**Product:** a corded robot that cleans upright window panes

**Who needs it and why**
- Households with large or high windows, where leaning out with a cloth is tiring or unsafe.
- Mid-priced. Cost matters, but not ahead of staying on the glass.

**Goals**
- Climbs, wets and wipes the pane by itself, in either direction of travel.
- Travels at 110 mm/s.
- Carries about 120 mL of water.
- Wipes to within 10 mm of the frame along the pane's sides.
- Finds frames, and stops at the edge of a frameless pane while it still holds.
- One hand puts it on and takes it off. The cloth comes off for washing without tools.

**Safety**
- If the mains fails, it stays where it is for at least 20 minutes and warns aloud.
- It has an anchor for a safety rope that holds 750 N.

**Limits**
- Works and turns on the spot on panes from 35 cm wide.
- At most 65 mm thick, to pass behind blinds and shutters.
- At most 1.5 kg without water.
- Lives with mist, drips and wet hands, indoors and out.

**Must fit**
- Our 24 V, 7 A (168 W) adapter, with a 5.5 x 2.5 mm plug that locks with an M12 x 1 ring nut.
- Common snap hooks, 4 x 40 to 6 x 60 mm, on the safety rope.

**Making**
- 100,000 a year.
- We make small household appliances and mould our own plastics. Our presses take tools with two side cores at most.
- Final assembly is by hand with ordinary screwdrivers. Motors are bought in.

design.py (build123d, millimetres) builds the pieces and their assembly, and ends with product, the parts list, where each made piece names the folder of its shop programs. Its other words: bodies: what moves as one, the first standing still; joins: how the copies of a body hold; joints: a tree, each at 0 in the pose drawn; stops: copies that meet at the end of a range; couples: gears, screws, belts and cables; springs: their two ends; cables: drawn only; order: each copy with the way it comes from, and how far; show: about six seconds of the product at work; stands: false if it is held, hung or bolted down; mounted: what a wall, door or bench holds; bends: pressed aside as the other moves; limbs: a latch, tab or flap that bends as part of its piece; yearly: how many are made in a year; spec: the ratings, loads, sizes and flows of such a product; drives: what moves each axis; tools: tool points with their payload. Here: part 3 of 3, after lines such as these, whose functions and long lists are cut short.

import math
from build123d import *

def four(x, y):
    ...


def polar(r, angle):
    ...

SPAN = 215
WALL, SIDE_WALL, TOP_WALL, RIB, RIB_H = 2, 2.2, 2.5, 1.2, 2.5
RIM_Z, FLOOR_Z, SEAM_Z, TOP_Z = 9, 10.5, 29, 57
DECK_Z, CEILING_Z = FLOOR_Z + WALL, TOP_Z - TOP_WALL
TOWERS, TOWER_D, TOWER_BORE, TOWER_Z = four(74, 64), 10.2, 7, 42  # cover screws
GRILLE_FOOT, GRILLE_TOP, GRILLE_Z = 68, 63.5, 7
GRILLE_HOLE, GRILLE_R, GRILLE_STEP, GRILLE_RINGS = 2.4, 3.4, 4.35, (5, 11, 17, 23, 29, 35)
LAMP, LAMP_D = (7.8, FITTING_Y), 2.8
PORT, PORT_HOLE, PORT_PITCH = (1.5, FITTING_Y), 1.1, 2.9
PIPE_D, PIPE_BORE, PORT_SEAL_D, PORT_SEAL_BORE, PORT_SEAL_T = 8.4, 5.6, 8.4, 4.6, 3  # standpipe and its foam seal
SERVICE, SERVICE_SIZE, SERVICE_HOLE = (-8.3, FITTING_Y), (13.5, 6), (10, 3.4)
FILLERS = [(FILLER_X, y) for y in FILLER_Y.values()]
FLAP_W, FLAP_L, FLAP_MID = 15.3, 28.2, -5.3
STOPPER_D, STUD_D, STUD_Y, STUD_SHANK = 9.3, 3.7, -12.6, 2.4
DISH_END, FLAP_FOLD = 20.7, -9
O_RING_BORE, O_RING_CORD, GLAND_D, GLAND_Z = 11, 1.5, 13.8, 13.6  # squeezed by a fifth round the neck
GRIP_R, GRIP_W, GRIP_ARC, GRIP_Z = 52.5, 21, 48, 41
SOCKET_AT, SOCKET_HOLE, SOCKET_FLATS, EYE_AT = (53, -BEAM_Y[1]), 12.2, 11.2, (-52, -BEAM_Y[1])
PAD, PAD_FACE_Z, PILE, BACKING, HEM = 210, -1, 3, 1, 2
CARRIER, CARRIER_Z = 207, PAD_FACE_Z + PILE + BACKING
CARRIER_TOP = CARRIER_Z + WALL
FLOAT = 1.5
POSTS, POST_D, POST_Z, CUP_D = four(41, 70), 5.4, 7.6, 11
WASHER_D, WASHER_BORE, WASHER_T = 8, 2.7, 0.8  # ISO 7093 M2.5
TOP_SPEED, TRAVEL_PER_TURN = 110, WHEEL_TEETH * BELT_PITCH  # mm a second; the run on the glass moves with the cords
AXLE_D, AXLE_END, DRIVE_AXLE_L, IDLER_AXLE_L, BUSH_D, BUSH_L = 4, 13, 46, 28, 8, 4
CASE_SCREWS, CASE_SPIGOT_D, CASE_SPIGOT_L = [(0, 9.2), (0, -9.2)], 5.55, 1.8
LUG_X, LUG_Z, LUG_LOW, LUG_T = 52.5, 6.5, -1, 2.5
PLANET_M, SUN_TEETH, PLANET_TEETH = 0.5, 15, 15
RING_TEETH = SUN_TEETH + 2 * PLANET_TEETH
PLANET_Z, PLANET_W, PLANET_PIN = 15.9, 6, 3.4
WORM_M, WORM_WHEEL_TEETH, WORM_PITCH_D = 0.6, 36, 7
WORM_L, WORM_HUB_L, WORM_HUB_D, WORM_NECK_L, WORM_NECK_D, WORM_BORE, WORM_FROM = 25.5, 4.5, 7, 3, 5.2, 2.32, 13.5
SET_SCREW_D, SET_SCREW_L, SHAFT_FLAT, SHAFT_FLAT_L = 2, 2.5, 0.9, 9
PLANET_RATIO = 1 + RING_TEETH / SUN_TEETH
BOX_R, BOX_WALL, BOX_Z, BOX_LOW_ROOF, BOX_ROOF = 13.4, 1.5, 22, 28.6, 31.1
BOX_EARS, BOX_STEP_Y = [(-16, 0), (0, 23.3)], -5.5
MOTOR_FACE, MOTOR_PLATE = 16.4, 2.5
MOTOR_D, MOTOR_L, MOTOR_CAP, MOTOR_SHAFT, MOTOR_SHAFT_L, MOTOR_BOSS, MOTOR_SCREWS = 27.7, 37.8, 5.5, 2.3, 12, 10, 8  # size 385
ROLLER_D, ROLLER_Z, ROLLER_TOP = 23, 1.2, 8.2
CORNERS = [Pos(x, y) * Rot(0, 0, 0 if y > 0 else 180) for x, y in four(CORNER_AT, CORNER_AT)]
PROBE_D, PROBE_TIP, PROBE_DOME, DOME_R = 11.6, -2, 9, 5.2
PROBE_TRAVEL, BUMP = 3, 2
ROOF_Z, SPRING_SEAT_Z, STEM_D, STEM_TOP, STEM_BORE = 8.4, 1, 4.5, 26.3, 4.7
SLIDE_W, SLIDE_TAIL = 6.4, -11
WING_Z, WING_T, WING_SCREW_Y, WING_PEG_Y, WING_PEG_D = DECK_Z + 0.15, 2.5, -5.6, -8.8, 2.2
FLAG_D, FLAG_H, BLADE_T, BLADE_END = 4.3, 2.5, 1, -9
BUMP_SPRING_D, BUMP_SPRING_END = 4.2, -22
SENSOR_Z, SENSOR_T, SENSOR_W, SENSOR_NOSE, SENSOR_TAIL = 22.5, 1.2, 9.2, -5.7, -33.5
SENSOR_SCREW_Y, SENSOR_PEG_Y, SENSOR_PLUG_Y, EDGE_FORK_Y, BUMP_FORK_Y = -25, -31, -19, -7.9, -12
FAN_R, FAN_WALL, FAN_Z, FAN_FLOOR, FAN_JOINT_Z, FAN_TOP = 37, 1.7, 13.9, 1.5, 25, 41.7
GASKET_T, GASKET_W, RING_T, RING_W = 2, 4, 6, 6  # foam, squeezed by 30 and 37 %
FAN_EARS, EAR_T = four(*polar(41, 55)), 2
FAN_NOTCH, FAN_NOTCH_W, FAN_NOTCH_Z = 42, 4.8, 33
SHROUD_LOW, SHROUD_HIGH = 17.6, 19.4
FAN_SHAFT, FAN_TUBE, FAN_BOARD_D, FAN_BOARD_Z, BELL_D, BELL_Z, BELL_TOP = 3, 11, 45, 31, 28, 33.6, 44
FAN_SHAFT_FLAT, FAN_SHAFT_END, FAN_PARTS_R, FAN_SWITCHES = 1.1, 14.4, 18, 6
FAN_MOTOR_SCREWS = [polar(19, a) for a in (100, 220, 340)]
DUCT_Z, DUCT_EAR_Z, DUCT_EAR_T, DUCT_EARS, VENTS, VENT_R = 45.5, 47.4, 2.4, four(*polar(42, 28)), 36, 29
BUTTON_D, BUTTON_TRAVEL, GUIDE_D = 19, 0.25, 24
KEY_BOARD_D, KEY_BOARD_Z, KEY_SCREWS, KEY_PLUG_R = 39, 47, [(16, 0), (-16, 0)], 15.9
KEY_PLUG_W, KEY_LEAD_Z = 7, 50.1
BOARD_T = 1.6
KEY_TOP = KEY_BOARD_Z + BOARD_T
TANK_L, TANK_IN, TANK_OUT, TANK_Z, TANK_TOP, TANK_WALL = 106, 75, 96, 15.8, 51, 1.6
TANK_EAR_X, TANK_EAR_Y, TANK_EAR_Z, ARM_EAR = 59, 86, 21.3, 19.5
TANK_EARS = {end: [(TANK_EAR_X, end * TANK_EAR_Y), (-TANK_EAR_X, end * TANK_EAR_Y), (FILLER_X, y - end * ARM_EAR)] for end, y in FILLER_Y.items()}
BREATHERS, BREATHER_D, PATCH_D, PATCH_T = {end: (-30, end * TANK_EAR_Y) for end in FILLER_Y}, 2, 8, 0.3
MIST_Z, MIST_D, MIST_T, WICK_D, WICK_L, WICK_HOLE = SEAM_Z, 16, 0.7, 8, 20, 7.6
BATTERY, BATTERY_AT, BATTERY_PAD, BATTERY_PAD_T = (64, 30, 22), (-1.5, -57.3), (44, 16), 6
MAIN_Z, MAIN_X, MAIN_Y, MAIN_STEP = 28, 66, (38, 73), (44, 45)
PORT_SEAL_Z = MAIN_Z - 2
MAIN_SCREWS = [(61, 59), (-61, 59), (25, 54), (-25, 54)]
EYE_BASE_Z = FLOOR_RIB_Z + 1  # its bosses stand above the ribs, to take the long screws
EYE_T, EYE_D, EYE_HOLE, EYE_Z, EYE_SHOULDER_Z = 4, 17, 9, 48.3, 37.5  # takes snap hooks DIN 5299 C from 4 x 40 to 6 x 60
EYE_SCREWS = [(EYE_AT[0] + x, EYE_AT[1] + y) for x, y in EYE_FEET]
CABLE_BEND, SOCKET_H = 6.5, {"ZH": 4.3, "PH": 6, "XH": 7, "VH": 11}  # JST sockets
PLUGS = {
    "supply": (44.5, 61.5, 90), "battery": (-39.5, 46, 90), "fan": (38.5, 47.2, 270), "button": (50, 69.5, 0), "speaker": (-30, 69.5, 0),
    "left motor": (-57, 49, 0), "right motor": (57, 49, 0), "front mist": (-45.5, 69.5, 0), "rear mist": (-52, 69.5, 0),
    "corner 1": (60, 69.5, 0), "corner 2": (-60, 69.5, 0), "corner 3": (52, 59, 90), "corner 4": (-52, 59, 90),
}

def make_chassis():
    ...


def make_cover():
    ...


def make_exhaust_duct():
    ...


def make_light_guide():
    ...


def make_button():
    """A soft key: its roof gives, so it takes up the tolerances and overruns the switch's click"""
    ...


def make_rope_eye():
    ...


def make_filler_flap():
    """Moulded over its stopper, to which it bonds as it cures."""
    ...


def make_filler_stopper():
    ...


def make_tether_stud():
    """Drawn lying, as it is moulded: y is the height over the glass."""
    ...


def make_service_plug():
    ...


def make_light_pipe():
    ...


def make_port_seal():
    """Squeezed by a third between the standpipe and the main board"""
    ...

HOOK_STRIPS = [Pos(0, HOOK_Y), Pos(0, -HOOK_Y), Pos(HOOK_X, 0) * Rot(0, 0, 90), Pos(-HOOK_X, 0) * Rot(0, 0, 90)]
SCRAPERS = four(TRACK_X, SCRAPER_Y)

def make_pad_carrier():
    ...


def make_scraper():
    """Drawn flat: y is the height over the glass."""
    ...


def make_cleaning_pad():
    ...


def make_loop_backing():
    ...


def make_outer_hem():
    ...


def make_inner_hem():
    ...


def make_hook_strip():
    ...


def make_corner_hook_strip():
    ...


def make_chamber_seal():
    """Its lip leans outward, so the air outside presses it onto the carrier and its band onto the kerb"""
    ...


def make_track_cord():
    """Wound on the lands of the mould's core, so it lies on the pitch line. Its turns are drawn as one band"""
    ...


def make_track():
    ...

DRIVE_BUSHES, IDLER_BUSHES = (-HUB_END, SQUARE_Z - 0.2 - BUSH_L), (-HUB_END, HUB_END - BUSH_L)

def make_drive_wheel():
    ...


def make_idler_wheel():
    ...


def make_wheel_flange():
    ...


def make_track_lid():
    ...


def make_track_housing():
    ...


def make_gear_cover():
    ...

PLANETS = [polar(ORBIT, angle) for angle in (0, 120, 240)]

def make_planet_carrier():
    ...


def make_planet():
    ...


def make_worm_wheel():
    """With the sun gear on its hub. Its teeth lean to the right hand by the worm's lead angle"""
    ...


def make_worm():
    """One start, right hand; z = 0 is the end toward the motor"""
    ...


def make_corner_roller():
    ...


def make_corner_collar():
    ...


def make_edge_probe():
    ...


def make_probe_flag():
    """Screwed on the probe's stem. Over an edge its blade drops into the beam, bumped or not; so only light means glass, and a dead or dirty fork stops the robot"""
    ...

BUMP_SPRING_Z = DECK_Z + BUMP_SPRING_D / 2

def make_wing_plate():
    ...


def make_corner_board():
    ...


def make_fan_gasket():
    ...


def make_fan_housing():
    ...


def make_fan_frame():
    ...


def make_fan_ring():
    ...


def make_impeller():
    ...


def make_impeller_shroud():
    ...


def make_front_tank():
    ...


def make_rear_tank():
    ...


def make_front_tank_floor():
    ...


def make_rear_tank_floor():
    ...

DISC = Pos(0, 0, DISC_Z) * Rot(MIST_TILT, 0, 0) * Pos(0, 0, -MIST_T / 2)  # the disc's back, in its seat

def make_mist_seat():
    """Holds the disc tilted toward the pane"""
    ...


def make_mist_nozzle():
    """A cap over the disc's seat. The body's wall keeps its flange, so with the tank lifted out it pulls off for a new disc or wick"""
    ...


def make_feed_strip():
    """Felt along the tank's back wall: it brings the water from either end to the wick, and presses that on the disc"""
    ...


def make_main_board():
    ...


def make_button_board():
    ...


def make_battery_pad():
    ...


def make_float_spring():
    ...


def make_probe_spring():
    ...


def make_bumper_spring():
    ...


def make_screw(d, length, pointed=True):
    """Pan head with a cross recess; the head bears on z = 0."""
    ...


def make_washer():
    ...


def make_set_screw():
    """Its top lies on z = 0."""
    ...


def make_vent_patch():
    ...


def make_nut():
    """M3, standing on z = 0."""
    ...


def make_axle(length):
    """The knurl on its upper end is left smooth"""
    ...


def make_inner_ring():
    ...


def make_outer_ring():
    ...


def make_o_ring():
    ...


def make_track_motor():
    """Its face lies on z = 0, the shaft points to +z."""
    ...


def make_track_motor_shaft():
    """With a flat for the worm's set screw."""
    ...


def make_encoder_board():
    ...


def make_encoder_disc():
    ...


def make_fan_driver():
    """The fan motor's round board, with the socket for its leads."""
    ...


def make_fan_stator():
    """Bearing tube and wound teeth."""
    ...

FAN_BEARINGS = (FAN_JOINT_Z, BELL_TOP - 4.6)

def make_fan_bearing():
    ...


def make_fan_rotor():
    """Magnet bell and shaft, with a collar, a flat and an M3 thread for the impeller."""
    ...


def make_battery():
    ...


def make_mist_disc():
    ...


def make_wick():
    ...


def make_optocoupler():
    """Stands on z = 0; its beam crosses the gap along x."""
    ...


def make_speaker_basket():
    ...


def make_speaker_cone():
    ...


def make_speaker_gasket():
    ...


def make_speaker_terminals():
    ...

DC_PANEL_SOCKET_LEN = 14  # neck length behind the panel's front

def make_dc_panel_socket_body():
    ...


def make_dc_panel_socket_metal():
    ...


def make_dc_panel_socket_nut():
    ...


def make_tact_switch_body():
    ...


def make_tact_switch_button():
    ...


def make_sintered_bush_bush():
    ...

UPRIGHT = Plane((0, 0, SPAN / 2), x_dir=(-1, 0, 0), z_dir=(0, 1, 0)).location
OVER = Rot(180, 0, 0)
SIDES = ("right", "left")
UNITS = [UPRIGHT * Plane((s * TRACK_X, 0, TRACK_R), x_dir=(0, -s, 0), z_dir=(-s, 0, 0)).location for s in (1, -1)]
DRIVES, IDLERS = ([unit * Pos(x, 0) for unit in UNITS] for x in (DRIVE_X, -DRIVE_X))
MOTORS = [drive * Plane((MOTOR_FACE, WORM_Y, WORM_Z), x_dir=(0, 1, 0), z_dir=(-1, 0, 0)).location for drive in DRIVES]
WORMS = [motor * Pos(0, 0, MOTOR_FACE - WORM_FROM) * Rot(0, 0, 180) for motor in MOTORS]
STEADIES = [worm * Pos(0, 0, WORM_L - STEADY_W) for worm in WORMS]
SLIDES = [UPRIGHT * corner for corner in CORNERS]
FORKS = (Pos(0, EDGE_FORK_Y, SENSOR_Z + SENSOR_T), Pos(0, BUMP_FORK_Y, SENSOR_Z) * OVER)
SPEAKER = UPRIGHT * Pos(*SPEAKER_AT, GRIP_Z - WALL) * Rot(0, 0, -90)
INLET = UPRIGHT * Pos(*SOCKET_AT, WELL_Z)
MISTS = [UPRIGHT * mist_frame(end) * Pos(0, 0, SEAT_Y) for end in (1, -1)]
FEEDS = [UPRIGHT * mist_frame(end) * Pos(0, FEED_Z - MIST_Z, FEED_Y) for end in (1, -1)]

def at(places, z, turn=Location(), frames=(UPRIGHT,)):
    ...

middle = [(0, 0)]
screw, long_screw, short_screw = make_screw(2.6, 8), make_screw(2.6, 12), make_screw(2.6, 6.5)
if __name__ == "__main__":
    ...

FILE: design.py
    small_screw, cover_screw, eye_screw, motor_screw = make_screw(2, 6.5), make_screw(2.9, 9.5), make_screw(3.5, 16), make_screw(2.5, 5, pointed=False)
    flap, stopper, stud, o_ring = make_filler_flap(), make_filler_stopper(), make_tether_stud(), make_o_ring()
    scraper, hook_strip, corner_strip, float_spring, washer = make_scraper(), make_hook_strip(), make_corner_hook_strip(), make_float_spring(), make_washer()
    housing, lid, gear_cover, track = make_track_housing(), make_track_lid(), make_gear_cover(), make_track()
    drive_wheel, idler_wheel, flange, bush = make_drive_wheel(), make_idler_wheel(), make_wheel_flange(), make_sintered_bush_bush()
    planet_carrier, planet, worm_wheel, worm = make_planet_carrier(), make_planet(), make_worm_wheel(), make_worm()
    drive_axle, idler_axle, track_cord, inner_ring, outer_ring = make_axle(DRIVE_AXLE_L), make_axle(IDLER_AXLE_L), make_track_cord(), make_inner_ring(), make_outer_ring()
    motor, motor_shaft, encoder_board, encoder_disc = make_track_motor(), make_track_motor_shaft(), make_encoder_board(), make_encoder_disc()
    roller, collar, probe, flag, wing_plate = make_corner_roller(), make_corner_collar(), make_edge_probe(), make_probe_flag(), make_wing_plate()
    probe_spring, bumper_spring, corner_board, optocoupler = make_probe_spring(), make_bumper_spring(), make_corner_board(), make_optocoupler()
    mist_seat, mist_disc, mist_nozzle, wick = make_mist_seat(), make_mist_disc(), make_mist_nozzle(), make_wick()
    set_screw, vent_patch, feed_strip = make_set_screw(), make_vent_patch(), make_feed_strip()
    assembly = Compound(children=[
        UPRIGHT * make_chassis(),  # Chassis-1
        UPRIGHT * make_cover(),  # Cover-1
        *[p * cover_screw for p in at(TOWERS, TOWER_Z - WALL, OVER)],  # Cover screw
        UPRIGHT * make_exhaust_duct(),  # Exhaust duct-1
        UPRIGHT * make_light_guide(),  # Light guide-1
        UPRIGHT * make_button(),  # Button-1
        UPRIGHT * Pos(0, 0, KEY_BOARD_Z) * make_button_board(),  # Button board-1
        UPRIGHT * Pos(0, 0, KEY_TOP) * make_tact_switch_body(),  # Switch body-1
        UPRIGHT * Pos(0, 0, KEY_TOP) * make_tact_switch_button(),  # Switch plunger-1
        *[p * small_screw for p in at(KEY_SCREWS, KEY_BOARD_Z, OVER)],  # Button board screw
        *[p * small_screw for p in at(DUCT_EARS, DUCT_EAR_Z, OVER)],  # Duct screw
        SPEAKER * make_speaker_basket(),  # Speaker basket-1
        SPEAKER * make_speaker_cone(),  # Speaker cone-1
        SPEAKER * make_speaker_gasket(),  # Speaker gasket-1
        SPEAKER * make_speaker_terminals(),  # Speaker terminals-1
        INLET * make_dc_panel_socket_body(),  # Supply socket-1
        INLET * make_dc_panel_socket_metal(),  # Socket contacts-1
        INLET * make_dc_panel_socket_nut(),  # Socket nut-1
        UPRIGHT * Pos(*EYE_AT, EYE_BASE_Z) * make_rope_eye(),  # Rope eye-1
        *[p * eye_screw for p in at(EYE_SCREWS, EYE_BASE_Z + EYE_T)],  # Rope eye screw
        *[p * flap for p in at(FILLERS, 0)],  # Filler flap
        *[p * stopper for p in at(FILLERS, 0)],  # Filler stopper
        *[p * Pos(0, STUD_Y) * Rot(90, 0, 0) * stud for p in at(FILLERS, 0)],  # Tether stud
        UPRIGHT * Pos(SERVICE) * make_service_plug(),  # Service plug-1
        UPRIGHT * Pos(LAMP) * make_light_pipe(),  # Light pipe-1
        UPRIGHT * Pos(*PORT, (PORT_SEAL_Z + MAIN_Z - PORT_SEAL_T) / 2) * make_port_seal(),  # Port seal-1
        UPRIGHT * make_pad_carrier(),  # Pad carrier-1
        UPRIGHT * make_chamber_seal(),  # Chamber seal-1
        *[p * float_spring for p in at(POSTS, CARRIER_TOP)],  # Float spring
        *[p * washer for p in at(POSTS, POST_Z, OVER)],  # Post washer
        *[p * short_screw for p in at(POSTS, POST_Z - WASHER_T, OVER)],  # Post screw
        *[p * scraper for p in at(SCRAPERS, 0, Rot(90, 0, 0))],  # Scraper
        UPRIGHT * Pos(0, 0, PAD_FACE_Z) * make_cleaning_pad(),  # Cleaning pad-1
        UPRIGHT * Pos(0, 0, PAD_FACE_Z + PILE) * make_loop_backing(),  # Loop backing-1
        UPRIGHT * Pos(0, 0, PAD_FACE_Z) * make_outer_hem(),  # Outer hem-1
        UPRIGHT * Pos(0, 0, PAD_FACE_Z) * make_inner_hem(),  # Inner hem-1
        *[UPRIGHT * Pos(0, 0, CARRIER_Z) * p * hook_strip for p in HOOK_STRIPS],  # Hook strip
        *[UPRIGHT * Pos(0, 0, CARRIER_Z) * Rot(0, 0, 90 * k) * corner_strip for k in range(4)],  # Corner hook strip
        *[p * housing for p in UNITS],  # Track housing
        *[p * lid for p in UNITS],  # Track lid
        *[p * screw for p in at(CASE_SCREWS, -2, OVER, UNITS)],  # Lid screw
        *[p * Pos(x, LUG_LOW + LUG_T, z) * Rot(-90, 0, 0) * screw for p in UNITS for x, z in four(LUG_X, LUG_Z)],  # Track unit screw
        *[p * track for p in UNITS],  # Track
        *[p * track_cord for p in UNITS],  # Track cord
        *[p * drive_wheel for p in DRIVES],  # Drive wheel
        *[p * idler_wheel for p in IDLERS],  # Idler wheel
        *[p * flange for p in DRIVES + IDLERS],  # Wheel flange
        *[p * Pos(0, 0, z) * bush for wheels, seats in ((DRIVES, DRIVE_BUSHES), (IDLERS, IDLER_BUSHES)) for p in wheels for z in seats],  # Bush
        *[p * Pos(0, 0, -AXLE_END) * drive_axle for p in DRIVES],  # Drive axle
        *[p * Pos(0, 0, -AXLE_END) * idler_axle for p in IDLERS],  # Idler axle
        *[p * planet_carrier for p in DRIVES],  # Planet carrier
        *[p * planet for p in at(PLANETS, PLANET_Z, frames=DRIVES)],  # Planet
        *[p * worm_wheel for p in DRIVES],  # Worm wheel
        *[p * worm for p in WORMS],  # Worm
        *[p * Pos(SHAFT_FLAT + SET_SCREW_L, 0, WORM_HUB_L / 2) * Rot(0, 90, 0) * set_screw for p in WORMS],  # Worm set screw
        *[p * inner_ring for p in STEADIES],  # Worm bearing inner ring
        *[p * outer_ring for p in STEADIES],  # Worm bearing outer ring
        *[p * gear_cover for p in DRIVES],  # Gear cover
        *[p * small_screw for p in at(BOX_EARS, BOX_Z + 2, frames=DRIVES)],  # Gear cover screw
        *[p * motor for p in MOTORS],  # Track motor
        *[p * motor_shaft for p in MOTORS],  # Track motor shaft
        *[p * encoder_board for p in MOTORS],  # Encoder board
        *[p * encoder_disc for p in MOTORS],  # Encoder disc
        *[p * motor_screw for p in at([(MOTOR_SCREWS, 0), (-MOTOR_SCREWS, 0)], MOTOR_PLATE, frames=MOTORS)],  # Motor screw
        *[p * collar for p in SLIDES],  # Corner collar
        *[p * roller for p in SLIDES],  # Corner roller
        *[p * probe for p in SLIDES],  # Edge probe
        *[p * flag for p in SLIDES],  # Probe flag
        *[p * small_screw for p in at(middle, STEM_TOP + FLAG_H, frames=SLIDES)],  # Flag screw
        *[p * wing_plate for p in SLIDES],  # Wing plate
        *[p * small_screw for p in at([(0, WING_SCREW_Y)], WING_Z + WING_T, frames=SLIDES)],  # Wing screw
        *[p * probe_spring for p in at(middle, SPRING_SEAT_Z, frames=SLIDES)],  # Probe spring
        *[p * bumper_spring for p in at([(0, SLIDE_TAIL)], BUMP_SPRING_Z, Rot(90, 0, 0), SLIDES)],  # Bumper spring
        *[p * corner_board for p in at(middle, SENSOR_Z, frames=SLIDES)],  # Corner board
        *[p * fork * optocoupler for p in SLIDES for fork in FORKS],  # Optocoupler
        *[p * small_screw for p in at([(0, SENSOR_SCREW_Y)], SENSOR_Z + SENSOR_T, frames=SLIDES)],  # Corner board screw
        UPRIGHT * Pos(0, 0, DECK_Z) * make_fan_gasket(),  # Fan gasket-1
        UPRIGHT * make_fan_housing(),  # Fan housing-1
        UPRIGHT * make_fan_frame(),  # Fan frame-1
        UPRIGHT * Pos(0, 0, (FAN_TOP + DUCT_Z - RING_T) / 2) * make_fan_ring(),  # Fan ring-1
        UPRIGHT * make_impeller(),  # Impeller-1
        UPRIGHT * make_impeller_shroud(),  # Impeller shroud-1
        UPRIGHT * Pos(0, 0, SHROUD_LOW) * OVER * make_nut(),  # Impeller nut-1
        UPRIGHT * make_fan_driver(),  # Fan driver-1
        UPRIGHT * make_fan_stator(),  # Fan stator-1
        UPRIGHT * make_fan_rotor(),  # Fan rotor-1
        *[UPRIGHT * Pos(0, 0, z) * make_fan_bearing() for z in FAN_BEARINGS],  # Fan bearing
        *[p * small_screw for p in at(FAN_MOTOR_SCREWS, FAN_BOARD_Z + BOARD_T)],  # Fan motor screw
        *[p * long_screw for p in at(FAN_EARS, FAN_JOINT_Z + EAR_T)],  # Fan screw
        UPRIGHT * make_front_tank(),  # Front tank-1
        UPRIGHT * make_front_tank_floor(),  # Front tank floor-1
        UPRIGHT * make_rear_tank(),  # Rear tank-1
        UPRIGHT * make_rear_tank_floor(),  # Rear tank floor-1
        *[p * o_ring for p in at(FILLERS, GLAND_Z + O_RING_CORD / 2)],  # Neck seal
        *[p * screw for p in at(TANK_EARS[1] + TANK_EARS[-1], TANK_EAR_Z + TANK_WALL)],  # Tank screw
        *[p * vent_patch for p in at(BREATHERS.values(), TANK_TOP)],  # Vent patch
        *[p * mist_seat for p in MISTS],  # Mist seat
        *[p * DISC * mist_disc for p in MISTS],  # Mist disc
        *[p * DISC * Pos(0, 0, -WICK_L) * wick for p in MISTS],  # Wick
        *[p * feed_strip for p in FEEDS],  # Feed strip
        *[p * mist_nozzle for p in MISTS],  # Mist nozzle
        UPRIGHT * Pos(*BATTERY_AT, DECK_Z) * make_battery(),  # Battery-1
        UPRIGHT * Pos(0, -GRIP_R, DECK_Z + BATTERY[2]) * make_battery_pad(),  # Battery pad-1
        UPRIGHT * Pos(0, 0, MAIN_Z) * make_main_board(),  # Main board-1
        *[p * screw for p in at(MAIN_SCREWS, MAIN_Z + BOARD_T)],  # Main board screw
    ])


# ---------------------------------------------------------------- product

def spot(frame, x=0.0, y=0.0, z=0.0):
    return [round(v, 4) for v in (frame * Pos(x, y, z)).position]


def way(frame, x=0.0, y=0.0, z=0.0):
    return [round(v, 4) for v in (frame * Pos(x, y, z)).position - frame.position]


def copies(name, *numbers):
    return [f"{name}-{n}" for n in numbers]


def of_unit(name, unit, count):
    """The copies that belong to one track unit or corner."""
    return copies(name, *range((unit - 1) * count + 1, unit * count + 1))


def made(material, finish, names, **more):
    return {n: {"folder": n.lower().replace(" ", "_"), "material": material, "finish": finish, **more} for n in names}


def bought(what, names, **more):
    return {n: {"bought": what, **more} for n in names}


def put(names, frame=None, x=0, y=0, z=0, travel=60):
    names = [names] if isinstance(names, str) else names
    return {"put": names, "from": way(frame, x, y, z), "travel": travel} if frame else {"put": names}


def from_above(names):
    return put(names, UPRIGHT, z=1)


def from_below(names):
    return put(names, UPRIGHT, z=-1)


def moulded_on(name):
    return {**put(name), "in_place": "poured"}


def hinge(name, on, frame, z=0.0, **more):
    return {"name": name, "type": "hinge", "on": on, "moves": name, "at": spot(frame, z=z), "axis": way(frame, z=1), **more}


def slide(name, on, place, axis, travel):
    return {"name": name, "type": "slide", "on": on, "moves": name, "at": place, "axis": axis, "range": [0, travel]}


def harness(d, colours, *points):
    """One wire of each colour, side by side through these points of the robot's frame."""
    points, colours = [Vector(p) for p in points], colours.split()
    legs = [Vector(), *[(b - a) / (b - a).length ** 2 for a, b in zip(points, points[1:])], Vector()]
    headings = [(before + after).normalized() for before, after in zip(legs, legs[1:])]
    across, sections = Vector(1, 0.2, 0), []
    for point, heading in zip(points, headings):
        across = (across - heading * across.dot(heading)).normalized()
        sections.append(UPRIGHT * Plane(point, across, heading).location)
    places = [polar(d / 2 / math.sin(math.pi / len(colours)), 360 * k / len(colours)) for k in range(len(colours))]
    return [{"d": d, "finish": f"{colour} plastic", "through": [["frame", spot(s, *place), way(s, z=1)] for s in sections]} for colour, place in zip(colours, places)]


def into(plug, series, bearing):
    """The last stretch of a cable: from that side over an arc and down into its socket on the main board."""
    x, y, _ = PLUGS[plug]
    top = Vector(x, y, MAIN_Z + BOARD_T + SOCKET_H[series])
    arc = [top + (*polar(CABLE_BEND - across, bearing), 2 + up) for across, up in (polar(CABLE_BEND, a) for a in (90, 45, 0))]
    return *arc, top


def corner_lead(n):
    """The first stretch of a cable, up out of the socket on a corner board."""
    x, y, _ = (CORNERS[n - 1] * Pos(0, SENSOR_PLUG_Y)).position
    return (x, y, SENSOR_Z + SENSOR_T + SOCKET_H["ZH"]), (x, y, SENSOR_Z + SENSOR_T + 14)


WHITE, GREY, BLACK = "#ececec plastic", "#d2d2d2 plastic", "#1c1c1c plastic"

TRACK_MOTOR = "small brushed DC motor 385, 24 V, 10000 rpm, with flatted shaft and Hall encoder"
FAN_MOTOR = "brushless outrunner fan motor 24 V 70 W 36000 rpm, 2400 rpm/V, with lacquered speed-regulating driver board for 12 to 26 V and two ball bearings 3 x 8 x 3"
SWITCH = "tactile switch 6 x 6 x 4.3, surface mount, 3.5 N"
SOCKET = "locking DC barrel socket, panel 5.5 x 2.5, M12 with threaded nose for the plug's ring nut, 24 V 10 A"
LOUDSPEAKER = "small loudspeaker 20 x 4, 8 ohm, 0.5 W"
ALL, BOTH = (1, 2, 3, 4), (1, 2)

bodies = {
    "frame": ["Chassis-1"],
    "fan": ["Fan rotor-1", "Impeller-1", "Impeller shroud-1", "Impeller nut-1"],
    "float": ["Pad carrier-1", "Cleaning pad-1", "Loop backing-1", "Outer hem-1", "Inner hem-1", *copies("Scraper", *ALL), *copies("Hook strip", *ALL), *copies("Corner hook strip", *ALL)],
    "button": ["Button-1", "Switch plunger-1"],  # the soft key goes on bending after the switch has clicked
}
joints = [
    hinge("fan", "frame", UPRIGHT, FAN_BOARD_Z),
    slide("float", "frame", spot(UPRIGHT, *POSTS[0], POST_Z + 1), way(UPRIGHT, z=1), FLOAT),
    slide("button", "frame", spot(UPRIGHT, z=CEILING_Z), way(UPRIGHT, z=-1), BUTTON_TRAVEL),
]
stops = [
    {"joint": "float", "at": 0, "between": ["Pad carrier-1", "Post washer-1"]}, {"joint": "float", "at": FLOAT, "between": ["Pad carrier-1", "Chassis-1"]},
    {"joint": "button", "at": 0, "between": ["Button-1", "Light guide-1"]}, {"joint": "button", "at": BUTTON_TRAVEL, "between": ["Button-1", "Button board-1"]},
]
springs = [{"copy": f"Float spring-{n}", "from": ["float", spot(UPRIGHT, *p, CARRIER_TOP)], "to": ["frame", spot(UPRIGHT, *p, FLOOR_Z)]} for n, p in zip(ALL, POSTS)]
joins = [
    ["Fan stator-1", "Fan driver-1", "solder"], ["Impeller shroud-1", "Impeller-1", "weld"],
    ["Front tank-1", "Front tank floor-1", "weld"], ["Rear tank-1", "Rear tank floor-1", "weld"],
    ["Chamber seal-1", "Chassis-1", "press"], ["Battery pad-1", "Battery-1", "glue"], ["Speaker gasket-1", "Cover-1", "glue"], ["Switch body-1", "Button board-1", "solder"],
    ["Fan gasket-1", "Chassis-1", "glue"], ["Fan ring-1", "Exhaust duct-1", "glue"], ["Service plug-1", "Chassis-1", "snap"], ["Light pipe-1", "Chassis-1", "glue"], ["Port seal-1", "Chassis-1", "glue"],
    ["Cleaning pad-1", "Loop backing-1", "sew"], ["Outer hem-1", "Cleaning pad-1", "sew"], ["Inner hem-1", "Cleaning pad-1", "sew"],
    *[[strip, "Pad carrier-1", "glue"] for strip in copies("Hook strip", *ALL) + copies("Corner hook strip", *ALL)],
    *[["Loop backing-1", strip, "linked"] for strip in copies("Hook strip", *ALL) + copies("Corner hook strip", *ALL)],  # hook and loop, which peels off
    *[[blade, "Pad carrier-1", "snap"] for blade in copies("Scraper", *ALL)],
]
couples, drives, units, tanks, corners = [], [], [], [], []

for n, side, unit, drive, idler, motor_frame in zip(BOTH, SIDES, UNITS, DRIVES, IDLERS, MOTORS):
    wheel, sun, rotor, idle = (f"{side} {part}" for part in ("track", "worm wheel", "motor", "idler"))
    drive_bushes, idler_bushes = of_unit("Bush", n, 2), of_unit("Bush", n + 2, 2)
    steady = [f"Worm bearing {ring} ring-{n}" for ring in ("inner", "outer")]
    bodies |= {
        wheel: [f"Drive wheel-{n}", f"Wheel flange-{n}", f"Planet carrier-{n}", *drive_bushes], idle: [f"Idler wheel-{n}", f"Wheel flange-{n + 2}", *idler_bushes],
        sun: [f"Worm wheel-{n}"], rotor: [f"Track motor shaft-{n}", f"Worm-{n}", f"Worm set screw-{n}", f"Encoder disc-{n}", steady[0]],
    }
    joints += [hinge(wheel, "frame", drive), hinge(idle, "frame", idler), hinge(sun, "frame", drive, BOX_Z), hinge(rotor, "frame", motor_frame)]
    couples += [
        {"follows": idle, "drive": wheel, "between": [f"Idler wheel-{n}", f"Drive wheel-{n}"], "belt": f"Track-{n}"},
        {"follows": sun, "drive": wheel, "ratio": PLANET_RATIO, "between": [f"Worm wheel-{n}", f"Planet-{3 * n}"], "planet": True},
        {"follows": rotor, "drive": sun, "ratio": -WORM_WHEEL_TEETH, "between": [f"Worm-{n}", f"Worm wheel-{n}"]},
    ]
    for k, (name, place) in enumerate(zip(of_unit("Planet", n, 3), PLANETS), 1):
        bodies[f"{side} planet {k}"] = [name]
        joints.append(hinge(f"{side} planet {k}", wheel, drive * Pos(place), PLANET_Z + PLANET_W / 2))
        couples.append({"follows": f"{side} planet {k}", "drive": wheel, "ratio": -RING_TEETH / PLANET_TEETH, "between": [name, f"Track housing-{n}"], "planet": True})
    # 8 mN m at 8300 rpm and 22 mN m at the drivers' limit of 1.1 A, through 144 : 1 at 40 % with cold grease; warm, the worm gives 60 % and loses 1.8 W.
    drives.append({"joint": wheel, "by": [f"Track motor-{n}", f"Track motor shaft-{n}"], "rated": 0.45, "peak": 1.2, "speed": round(360 * TOP_SPEED / TRAVEL_PER_TURN)})
    joins += [
        [f"Wheel flange-{n}", f"Drive wheel-{n}", "weld"], [f"Wheel flange-{n + 2}", f"Idler wheel-{n}", "weld"],
        *[[b, f"Drive wheel-{n}", "press"] for b in drive_bushes], *[[b, f"Idler wheel-{n}", "press"] for b in idler_bushes],
        [steady[0], f"Worm-{n}", "press"], [f"Drive axle-{n}", f"Gear cover-{n}", "press"], [f"Idler axle-{n}", f"Track housing-{n}", "press"], [f"Track-{n}", f"Track cord-{n}", "overmould"],
    ]
    inward, outward = (lambda names, z=z: put(names, unit, z=z) for z in (1, -1))
    units += [
        {"group": f"{side} worm", "steps": [put(f"Worm-{n}"), put(steady, motor_frame, z=1)]},
        {"group": rotor, "steps": [  # the worm is set by a gauge, with the armature in the middle of its end play, so that its own bearing takes the thrust
            put([f"Track motor-{n}", f"Track motor shaft-{n}", f"Encoder board-{n}", f"Encoder disc-{n}"]), put(f"@{side} worm", motor_frame, z=1), put(f"Worm set screw-{n}", motor_frame, x=-1),
        ]},
        {"group": f"{side} gear cover", "steps": [put(f"Gear cover-{n}"), outward(f"Drive axle-{n}")]},
        {"group": f"{side} corded track", "steps": [put(f"Track cord-{n}"), moulded_on(f"Track-{n}")]},
        {"group": wheel, "steps": [put(f"Drive wheel-{n}"), outward(drive_bushes[0]), inward(drive_bushes[1])]},
        {"group": idle, "steps": [put(f"Idler wheel-{n}"), outward(idler_bushes[0]), inward(idler_bushes[1])]},
        {"group": f"{side} belt", "steps": [put(f"@{wheel}"), outward(f"@{idle}"), outward(f"@{side} corded track"), outward(copies("Wheel flange", n, n + 2))]},
        {"group": f"{side} unit", "steps": [
            put(f"Track housing-{n}"), inward(f"Planet carrier-{n}"), inward(of_unit("Planet", n, 3)), put(f"@{rotor}", motor_frame, z=-1),
            {**put(of_unit("Motor screw", n, 2)), "path": [way(motor_frame, z=8), way(unit, z=40)]}, inward(f"Worm wheel-{n}"), inward(f"@{side} gear cover"), inward(of_unit("Gear cover screw", n, 2)),
            outward(f"Idler axle-{n}"), outward(f"@{side} belt"), outward(f"Track lid-{n}"), outward(of_unit("Lid screw", n, 2)),
        ]},
        from_above(f"@{side} unit"), from_above(of_unit("Track unit screw", n, 4)),
    ]

for n, corner in zip(ALL, SLIDES):
    bumper, pin = f"bumper {n}", f"probe {n}"
    bodies |= {bumper: [f"Corner collar-{n}", f"Wing plate-{n}", f"Wing screw-{n}"], f"roller {n}": [f"Corner roller-{n}"], pin: [f"Edge probe-{n}", f"Probe flag-{n}", f"Flag screw-{n}"]}
    joints += [
        slide(bumper, "frame", spot(corner, y=WING_SCREW_Y, z=DECK_Z - 1), way(corner, y=-1), BUMP), hinge(f"roller {n}", bumper, corner, ROLLER_TOP - 3),
        slide(pin, bumper, spot(corner, z=(WING_Z + STEM_TOP) / 2), way(corner, z=1), PROBE_TRAVEL),
    ]
    stops += [
        *[{"joint": bumper, "at": end, "between": [f"Corner collar-{n}", "Chassis-1"]} for end in (0, BUMP)],
        {"joint": pin, "at": 0, "between": [f"Probe flag-{n}", f"Wing plate-{n}"]}, {"joint": pin, "at": PROBE_TRAVEL, "between": [f"Edge probe-{n}", f"Corner collar-{n}"]},
    ]
    springs += [
        {"copy": f"Probe spring-{n}", "from": [pin, spot(corner, z=SPRING_SEAT_Z)], "to": [bumper, spot(corner, z=ROOF_Z)]},
        {"copy": f"Bumper spring-{n}", "from": [bumper, spot(corner, y=SLIDE_TAIL, z=BUMP_SPRING_Z)], "to": ["frame", spot(corner, y=BUMP_SPRING_END, z=BUMP_SPRING_Z)]},
    ]
    edge_fork, bump_fork = of_unit("Optocoupler", n, 2)
    joins += [[fork, f"Corner board-{n}", "solder"] for fork in (edge_fork, bump_fork)]
    corners += [
        {"group": f"roller {n}", "steps": [put(f"Corner collar-{n}"), from_below(f"Corner roller-{n}")]}, from_below(f"@roller {n}"),
        {"group": f"wing {n}", "steps": [put(f"Wing plate-{n}"), put(f"Bumper spring-{n}", corner, y=-1)]}, from_above(f"@wing {n}"), from_above(f"Wing screw-{n}"),
        {"group": f"sensor {n}", "steps": [put(f"Corner board-{n}"), from_above(edge_fork), from_below(bump_fork)]}, from_above(f"@sensor {n}"), from_above(f"Corner board screw-{n}"),
        from_below(f"Probe spring-{n}"), from_below(f"Edge probe-{n}"), from_above(f"Probe flag-{n}"), from_above(f"Flag screw-{n}"),
    ]

for n, name, mist in zip(BOTH, ("Front tank", "Rear tank"), MISTS):
    joins += [
        [f"Vent patch-{n}", f"{name}-1", "glue"], [f"Filler flap-{n}", f"Filler stopper-{n}", "overmould"], [f"Tether stud-{n}", "Chassis-1", "snap"],
    ]
    tanks += [
        {"group": f"mist {n}", "steps": [put(f"Mist seat-{n}"), put(f"Mist disc-{n}", mist, z=1)]},
        {"group": name, "steps": [
            put(f"{name}-1"), from_below(f"Feed strip-{n}"), from_below(f"{name} floor-1"), put(f"Wick-{n}", mist * DISC, z=1), put(f"@mist {n}", mist, z=1), put(f"Mist nozzle-{n}", mist, z=1),
            from_above(f"Vent patch-{n}"),
        ]},
        from_above(f"Neck seal-{n}"), from_above(f"@{name}"), from_above(of_unit("Tank screw", n, 3)),
        {"group": f"filler {n}", "steps": [put(f"Filler stopper-{n}"), moulded_on(f"Filler flap-{n}")]},
    ]

# Rails: 24 V 7 A from the adapter through the locking socket, a 10 A fuse and a transistor that keeps the battery off the cord. Climbing takes 4.3 A; with every drive at its peak it is 6.9 A,
#   and the charger rests. When the supply fails, the battery gives 14.8 V 2 A through a transistor and its diode. The controller holds that transistor on only while the fan runs,
#   so a robot that is put away draws 15 uA from the pack. A step-down converter makes 5 V 2 A, a regulator 3.3 V 0.2 A; the charger gives 0.5 A up to 16.74 V and is done in 2.5 h.
# Track motors: 24 V, 1.1 A at most, each on an H-bridge with a shunt; their Hall encoders on 3.3 V; six cores each.
# Fan: 24 V 2.9 A, 4.25 A at its peak, to its own driver board, with speed command and tacho; four cores. The winding needs 17 V for full speed, and the driver regulates;
#   so it holds 26000 rpm, 4 kPa and 26 W down to a pack at 12.8 V, for 30 minutes.
# Corners: pulsed 3.3 V for the LEDs, ground, edge signal, bump signal; four cores each. Mist discs: 2 W at 108 kHz, each from 5 V through a transistor and a tapped coil; two cores.
# Speaker: 5 V amplifier; two cores. Button, which stops the tracks at once and the fan when held, and its lamps: four cores.
PAIR, SIGNALS, MOTOR_LEADS = "red black", "red black yellow white", "red black blue green yellow white"
cables = [
    *harness(2, PAIR, (52, -61, 28.2), (47.5, -58.3, 28.2), (44.5, -53.5, 28.2), (43.3, -46, 28.2), (43, -37, 28.4), (42.5, -10, 29), (43, 14, 30), (45, 30, 38), (46.4, 43, 46.5), *into("supply", "VH", 280)),
    *harness(1.3, "red black white", (-33.5, -53, 31), (-37.6, -51.4, 31.6), (-40.6, -46.5, 33), (-42, -38, 35.5), (-42, -15, 39), (-41.5, 18, 41), (-40, 33, 44.5), *into("battery", "XH", 270)),
    *harness(1.6, SIGNALS, *[(*polar(r, FAN_NOTCH), z) for r, z in ((20.5, 35.3), (28, 35.5), (39, 36.1))], (34, 30, 39), (37, 34.2, 45), *into("fan", "VH", 265)),
    *harness(0.8, SIGNALS, *[(*polar(r, FAN_NOTCH), KEY_LEAD_Z) for r in (KEY_PLUG_R + 3, 30, 39)], (37, 30, 50.3), (50, 30, 50.3), (57, 36, 50.3), (54, 50, 49), (51, 57, 45.5), *into("button", "ZH", 272)),
    *harness(0.9, MOTOR_LEADS, (-60, 37.9, 45.6), (-59.6, 40, 45.3), *into("left motor", "PH", 255)),
    *harness(0.9, MOTOR_LEADS, (60, -37.9, 45.6), (61, -41, 45.8), (64, -44.5, 46.5), (70, -45.5, 48), (77, -40, 49), (80, -25, 49), (80, 25, 49), (77, 41, 48), (69, 48, 45), *into("right motor", "PH", 0)),
    *harness(0.7, PAIR, (0, 99.5, 38.4), (0, 99.5, 41.5), (-4, 98.8, 44), (-14, 98.3, 44), (-46, 98.3, 44), (-56, 94, 44), (-57, 83, 44), (-55, 75, 43), *into("front mist", "ZH", 160)),
    *harness(0.7, PAIR, (0, -99.5, 38.4), (0, -99.5, 41.5), (-4, -98.8, 44), (-14, -98.3, 44), (-48, -98.3, 44), (-66, -92, 46), (-86, -70, 50), (-90, -40, 50), (-90, 30, 50), (-80, 52, 50.5),
             (-66, 62, 48), *into("rear mist", "ZH", 215)),
    *harness(0.8, PAIR, (-6.2, 52.5, 35.7), (-8.5, 56, 35.2), (-7, 62, 35.8), (0, 66.5, 36.5), (13, 68.5, 37.5), (17.5, 70, 42), (13, 71, 46.5), (-12, 70, 43), *into("speaker", "ZH", 345)),
]
for front, rear, s in ((1, 3, 1), (2, 4, -1)):
    cables += harness(0.8, SIGNALS, *corner_lead(front), (s * 92, 78, 43), (s * 78, 76, 44), *into(f"corner {front}", "ZH", 90 - s * 70))
    cables += harness(0.8, SIGNALS, *corner_lead(rear), (s * 94, -73, 45), (s * 88, -52, 48), (s * 85, -20, 48), (s * 85, 32, 48), (s * 77, 51, 47), (s * 66, 56.5, 43.5),
                      *into(f"corner {rear}", "ZH", 90 - s * 100))

product = {
    "name": "Window cleaning robot",
    "yearly": 100000,
    "pieces": {
        **made("PC-ABS", GREY, ["Chassis", "Pad carrier"]),
        **made("ABS", WHITE, ["Cover"]),
        **made("ABS", "#b4b6b8 plastic", ["Exhaust duct", "Mist nozzle"]),
        **made("PC", "#9fd0f0 plastic", ["Light guide"]),
        **made("PC", "#3c3c3c plastic", ["Light pipe"]),
        **made("structural steel S355", "zinc steel", ["Rope eye"]),
        **made("silicone", "#c2c2c2 plastic", ["Filler flap", "Service plug", "Mist seat"]),
        **made("silicone", "black rubber", ["Filler stopper", "Tether stud"]),
        **made("TPE", WHITE, ["Scraper", "Button"]),
        **made("fabric", "#d5d9d7 fabric", ["Cleaning pad", "Loop backing"]),
        **made("fabric", "#9a9a9a fabric", ["Hook strip", "Corner hook strip"]),
        **made("silicone", "#b8202a rubber", ["Chamber seal"]),
        **made("foam", "black foam", ["Battery pad", "Fan gasket", "Fan ring", "Port seal"]),
        **made("felt", "white fabric", ["Feed strip"]),
        **made("rubber NR", "#303030 rubber", ["Track"]),
        **made("PA6-GF30", "#26282a plastic", ["Track housing", "Track lid", "Gear cover"]),
        **made("PA6-GF30", BLACK, ["Planet carrier", "Impeller", "Impeller shroud"]),
        **made("PA6", "#e8e0c8 plastic", ["Worm wheel"]),
        **made("acetal (POM)", WHITE, ["Planet"]),
        **made("acetal (POM)", GREY, ["Corner roller"]),
        **made("acetal (POM)", GREY, ["Corner collar"], flexible=True),  # a split ring, which closes as the roller passes its barbs
        **made("acetal (POM)", BLACK, ["Edge probe", "Probe flag", "Wing plate", "Drive wheel", "Idler wheel", "Wheel flange"]),
        **made("brass C360", "brass", ["Worm"]),
        **made("PC-ABS", BLACK, ["Fan housing"]),
        **made("PC-ABS", "#d8c060 plastic", ["Fan frame"]),
        **made("ABS", "#b8c4cc plastic", ["Front tank", "Front tank floor", "Rear tank", "Rear tank floor"]),
        **made("stainless steel 304", "stainless steel", ["Float spring", "Probe spring", "Bumper spring"]),
        **made("FR4", "green", ["Main board", "Button board"]),
        **made("FR4", "black", ["Corner board"]),
        **bought("TAPPING 2.9x9.5", ["Cover screw"]),
        **bought("TAPPING 3.5x16", ["Rope eye screw"]),
        **bought("TAPPING 2.6x12", ["Fan screw"]),
        **bought("TAPPING 2.6x8", ["Lid screw", "Track unit screw", "Tank screw", "Main board screw"]),
        **bought("TAPPING 2.6x6.5", ["Post screw"]),
        **bought("TAPPING 2x6.5", ["Duct screw", "Fan motor screw", "Button board screw", "Gear cover screw", "Wing screw", "Flag screw", "Corner board screw"]),
        **bought("ISO7045 M2.5x5", ["Motor screw"]),  # these, the set screws and the nut go in with thread locker
        **bought("ISO4766 M2x2.5", ["Worm set screw"], material="steel", finish="steel", grams=0.05,
                 threads=[{"male": True, "d": SET_SCREW_D, "pitch": 0.4, "from": [0, 0, -SET_SCREW_L], "to": [0, 0, 0]}]),
        **bought("ISO4032 M3", ["Impeller nut"]),
        **bought("large washer ISO 7093, 2.7 x 8 x 0.8", ["Post washer"], material="stainless steel", finish="stainless steel", grams=0.28),
        **bought("ground shaft 4 e8 x 46, knurled at one end", ["Drive axle"], material="stainless steel 420", finish="steel", grams=4.4),
        **bought("ground shaft 4 e8 x 28, knurled at one end", ["Idler axle"], material="stainless steel 420", finish="steel", grams=2.7),
        **bought("BEARING 684", ["Worm bearing inner ring", "Worm bearing outer ring"]),
        **bought("rubber-dipped polyester belt cord 0.8, 15 turns", ["Track cord"], material="fabric", finish="#c8b890 fabric", grams=1.9),
        **bought("ORING 11x1.5", ["Neck seal"]),
        **bought("sintered bronze bush 4 x 8 x 4", ["Bush"], material="sintered bronze SINT-A50, oil-soaked", finish="bronze", grams=1),
        **bought(TRACK_MOTOR, ["Track motor"], material="steel", finish="zinc steel", grams=75,
                 threads=[{"male": False, "d": 2.5, "pitch": 0.45, "from": [x, 0, 0], "to": [x, 0, -3]} for x in (MOTOR_SCREWS, -MOTOR_SCREWS)]),
        **bought(TRACK_MOTOR, ["Track motor shaft"], material="steel", finish="steel", grams=2),
        **bought(TRACK_MOTOR, ["Encoder board"], material="FR4", finish="green", grams=2),
        **bought(TRACK_MOTOR, ["Encoder disc"], material="bonded ferrite", finish=BLACK, grams=2.5),
        **bought(FAN_MOTOR, ["Fan driver"], material="FR4", finish="green", grams=8),
        **bought(FAN_MOTOR, ["Fan stator"], material="copper on silicon steel", finish="copper", grams=21),
        **bought(FAN_MOTOR, ["Fan rotor"], material="steel", finish="zinc steel", grams=21,
                 threads=[{"male": True, "d": FAN_SHAFT, "pitch": 0.5, "from": [0, 0, FAN_SHAFT_END], "to": [0, 0, SHROUD_LOW + 1]}]),
        **bought(FAN_MOTOR, ["Fan bearing"], material="bearing steel", finish="steel", grams=0.8),
        **bought(SWITCH, ["Switch body"], material="pa6", finish=BLACK, grams=0.25),
        **bought(SWITCH, ["Switch plunger"], material="pom", finish="grey plastic", grams=0.025),
        **bought(SOCKET, ["Supply socket"], material="pa6, glass-filled", finish=BLACK, grams=3,
                 threads=[{"male": True, "d": 12, "pitch": 1, "from": [0, 0, -DC_PANEL_SOCKET_LEN], "to": [0, 0, 0]}]),
        **bought(SOCKET, ["Socket contacts"], material="brass, nickel-plated", finish="nickel", grams=0.55),
        **bought(SOCKET, ["Socket nut"], material="brass, nickel-plated", finish="nickel", grams=2.07, threads=[{"male": False, "d": 12, "pitch": 1, "from": [0, 0, -6.3], "to": [0, 0, -WALL]}]),
        **bought(LOUDSPEAKER, ["Speaker basket"], material="zinc steel", finish="zinc steel", grams=2.4),
        **bought(LOUDSPEAKER, ["Speaker cone"], material="paper or polyester film", finish="black", grams=0.08, flexible=True),
        **bought(LOUDSPEAKER, ["Speaker gasket"], material="grey board", finish="grey", grams=0.04),
        **bought(LOUDSPEAKER, ["Speaker terminals"], material="epoxy board with solder pads", finish="green", grams=0.01),
        **bought("lithium-ion battery pack 4S 14.8 V 1000 mAh with protection board, balancer and thermistor", ["Battery"], material="lithium cells in shrink sleeve", finish="#2858b0 plastic", grams=95),
        **bought("slotted optocoupler GP1S094, gap 3", ["Optocoupler"], material="pps", finish=BLACK, grams=0.08),
        **bought("piezo mesh mist disc 16 mm 108 kHz 2 W", ["Mist disc"], material="stainless steel and piezo ceramic", finish="stainless steel", grams=0.8),
        **bought("fibre wick 8 x 20", ["Wick"], material="felt", finish="white", grams=0.2),
        **bought("self-adhesive vent patch 8 mm, waterproof membrane on a PET ring", ["Vent patch"], material="PET", finish="white", grams=0.02),
        **bought("polyester overlock edging, 4 x 2", ["Outer hem"], material="fabric", finish="#e4e7e5 fabric", grams=2.5),
        **bought("polyester overlock edging, 4 x 2, short length", ["Inner hem"], material="fabric", finish="#e4e7e5 fabric", grams=1.2),
    },
    "bodies": bodies,
    "joins": joins,
    "joints": joints,
    "stops": stops,
    "couples": couples,
    "springs": springs,
    "limbs": [  # each flap folds open beside its stud and takes its stopper out of the neck
        {"name": f"filler {n}", "of": f"Filler flap-{n}", "box": [[-FLAP_W, FLAP_FOLD, 0], [FLAP_W, FLAP_L, SEAM_Z]], "at": spot(UPRIGHT, x, y + FLAP_FOLD, FLOOR_Z + 1),
         "axis": way(UPRIGHT, x=-1), "range": [0, 90], "with": [f"Filler stopper-{n}"]} for n, (x, y) in zip(BOTH, FILLERS)
    ],
    "bends": [["Chamber seal-1", "Pad carrier-1"]],
    "drives": drives + [{"joint": "fan", "by": ["Fan stator-1", "Fan rotor-1"], "rated": 0.015, "peak": 0.022, "speed": 216000}],
    "tools": [{"on": "Chassis-1", "at": spot(UPRIGHT, z=MIST_Z), "payload_kg": 0.12}],  # the water, half at each end
    "cables": cables,
    "order": [
        put("Chassis-1"), *corners, *tanks, *units,
        {"group": "impeller", "steps": [put("Impeller-1"), from_below("Impeller shroud-1")]},
        {"group": "fan", "steps": [
            put("Fan frame-1"), from_above(["Fan stator-1", "Fan driver-1", "Fan rotor-1", *copies("Fan bearing", *BOTH)]), from_above(copies("Fan motor screw", 1, 2, 3)), from_below("@impeller"),
            from_below("Impeller nut-1"),
        ]},
        from_above("Fan gasket-1"), from_above("Fan housing-1"), from_above("@fan"), from_above(copies("Fan screw", *ALL)),
        from_above(["Rope eye-1", "Battery-1", "Light pipe-1"]), from_above([*copies("Rope eye screw", *BOTH), "Battery pad-1", "Port seal-1"]),
        from_above("Main board-1"), from_above(copies("Main board screw", *ALL)),
        {"group": "button board", "steps": [put("Button board-1"), from_above(["Switch body-1", "Switch plunger-1"])]},
        {"group": "duct", "steps": [put("Exhaust duct-1"), from_below("Light guide-1"), from_below("Button-1"), from_below("@button board"), from_below(copies("Button board screw", *BOTH)), from_below("Fan ring-1")]},
        {"group": "cover", "steps": [
            put("Cover-1"), from_below("@duct"), from_below(copies("Duct screw", *ALL)), from_below([f"Speaker {part}-1" for part in ("basket", "cone", "gasket", "terminals")]),
            from_above(["Supply socket-1", "Socket contacts-1"]), from_below("Socket nut-1"),
        ]},
        from_above("@cover"), from_below(copies("Cover screw", *ALL)),
        *[from_below(f"@filler {n}") for n in BOTH], from_below([*copies("Tether stud", *BOTH), "Service plug-1"]),
        from_below("Chamber seal-1"), from_below(copies("Float spring", *ALL)),
        {"group": "carrier", "steps": [put("Pad carrier-1"), from_below([*copies("Scraper", *ALL), *copies("Hook strip", *ALL), *copies("Corner hook strip", *ALL)])]},
        from_below("@carrier"), from_below(copies("Post washer", *ALL)), from_below(copies("Post screw", *ALL)),
        {"group": "pad", "steps": [put("Cleaning pad-1"), from_above("Loop backing-1"), from_below(["Outer hem-1", "Inner hem-1"])]},
        from_below("@pad"),
    ],
    "show": [
        {"move": {"button": BUTTON_TRAVEL}, "seconds": 0.3},
        {"move": {"button": 0, "fan": -720, "float": 1, **{f"probe {n}": -PROBE_TIP for n in ALL}}, "light": True, "seconds": 0.7},
        {"move": {"fan": -2880, "right track": 450, "left track": -450, "roller 1": -820, "roller 3": -820}, "seconds": 1.5, "steady": True},
        {"move": {"fan": -3420, "right track": 456, "left track": -456, "bumper 1": BUMP, "bumper 2": BUMP}, "seconds": 0.4},
        {"move": {"fan": -4320, "right track": 330, "left track": -330, "bumper 1": 0, "bumper 2": 0}, "seconds": 0.6},
        {"move": {"fan": -6120, "right track": -40, "left track": -700, "roller 2": -360, "roller 4": -360}, "seconds": 1.3, "steady": True},
        {"move": {"fan": -7560, "right track": 260, "left track": -1000}, "seconds": 1, "steady": True},
        {"move": {"fan": -8100, "probe 1": 0, "probe 2": 0}, "seconds": 0.4},
    ],
    "stands": False,  # it hangs on the pane by suction
    "mounted": ["Track-1", "Track-2"],  # they are not fixed to the pane but drawn against it, and run on it
    "spec": {
        "size": [SPAN, TOP_Z - PROBE_TIP, SPAN], "grams": 1300, "volts": 24, "watts": 168,
        "loads": [
            {"on": "Chassis-1", "newtons": 140, "way": way(UPRIGHT, z=-1)},  # 8000 Pa within the seal
            {"on": "Rope eye-1", "newtons": 750, "way": way(UPRIGHT, z=1), "at": spot(UPRIGHT, *EYE_AT, EYE_Z + EYE_HOLE / 2)},  # a fall of 1 m into 1 m of rope
        ],
        "flows": [{"of": "air", "bar": 0.08, "in": spot(UPRIGHT, -GRILLE_R, 0, GRILLE_Z + 1), "out": spot(UPRIGHT, VENT_R, 0, CEILING_Z + 1), "bore": 2}],
    },
}
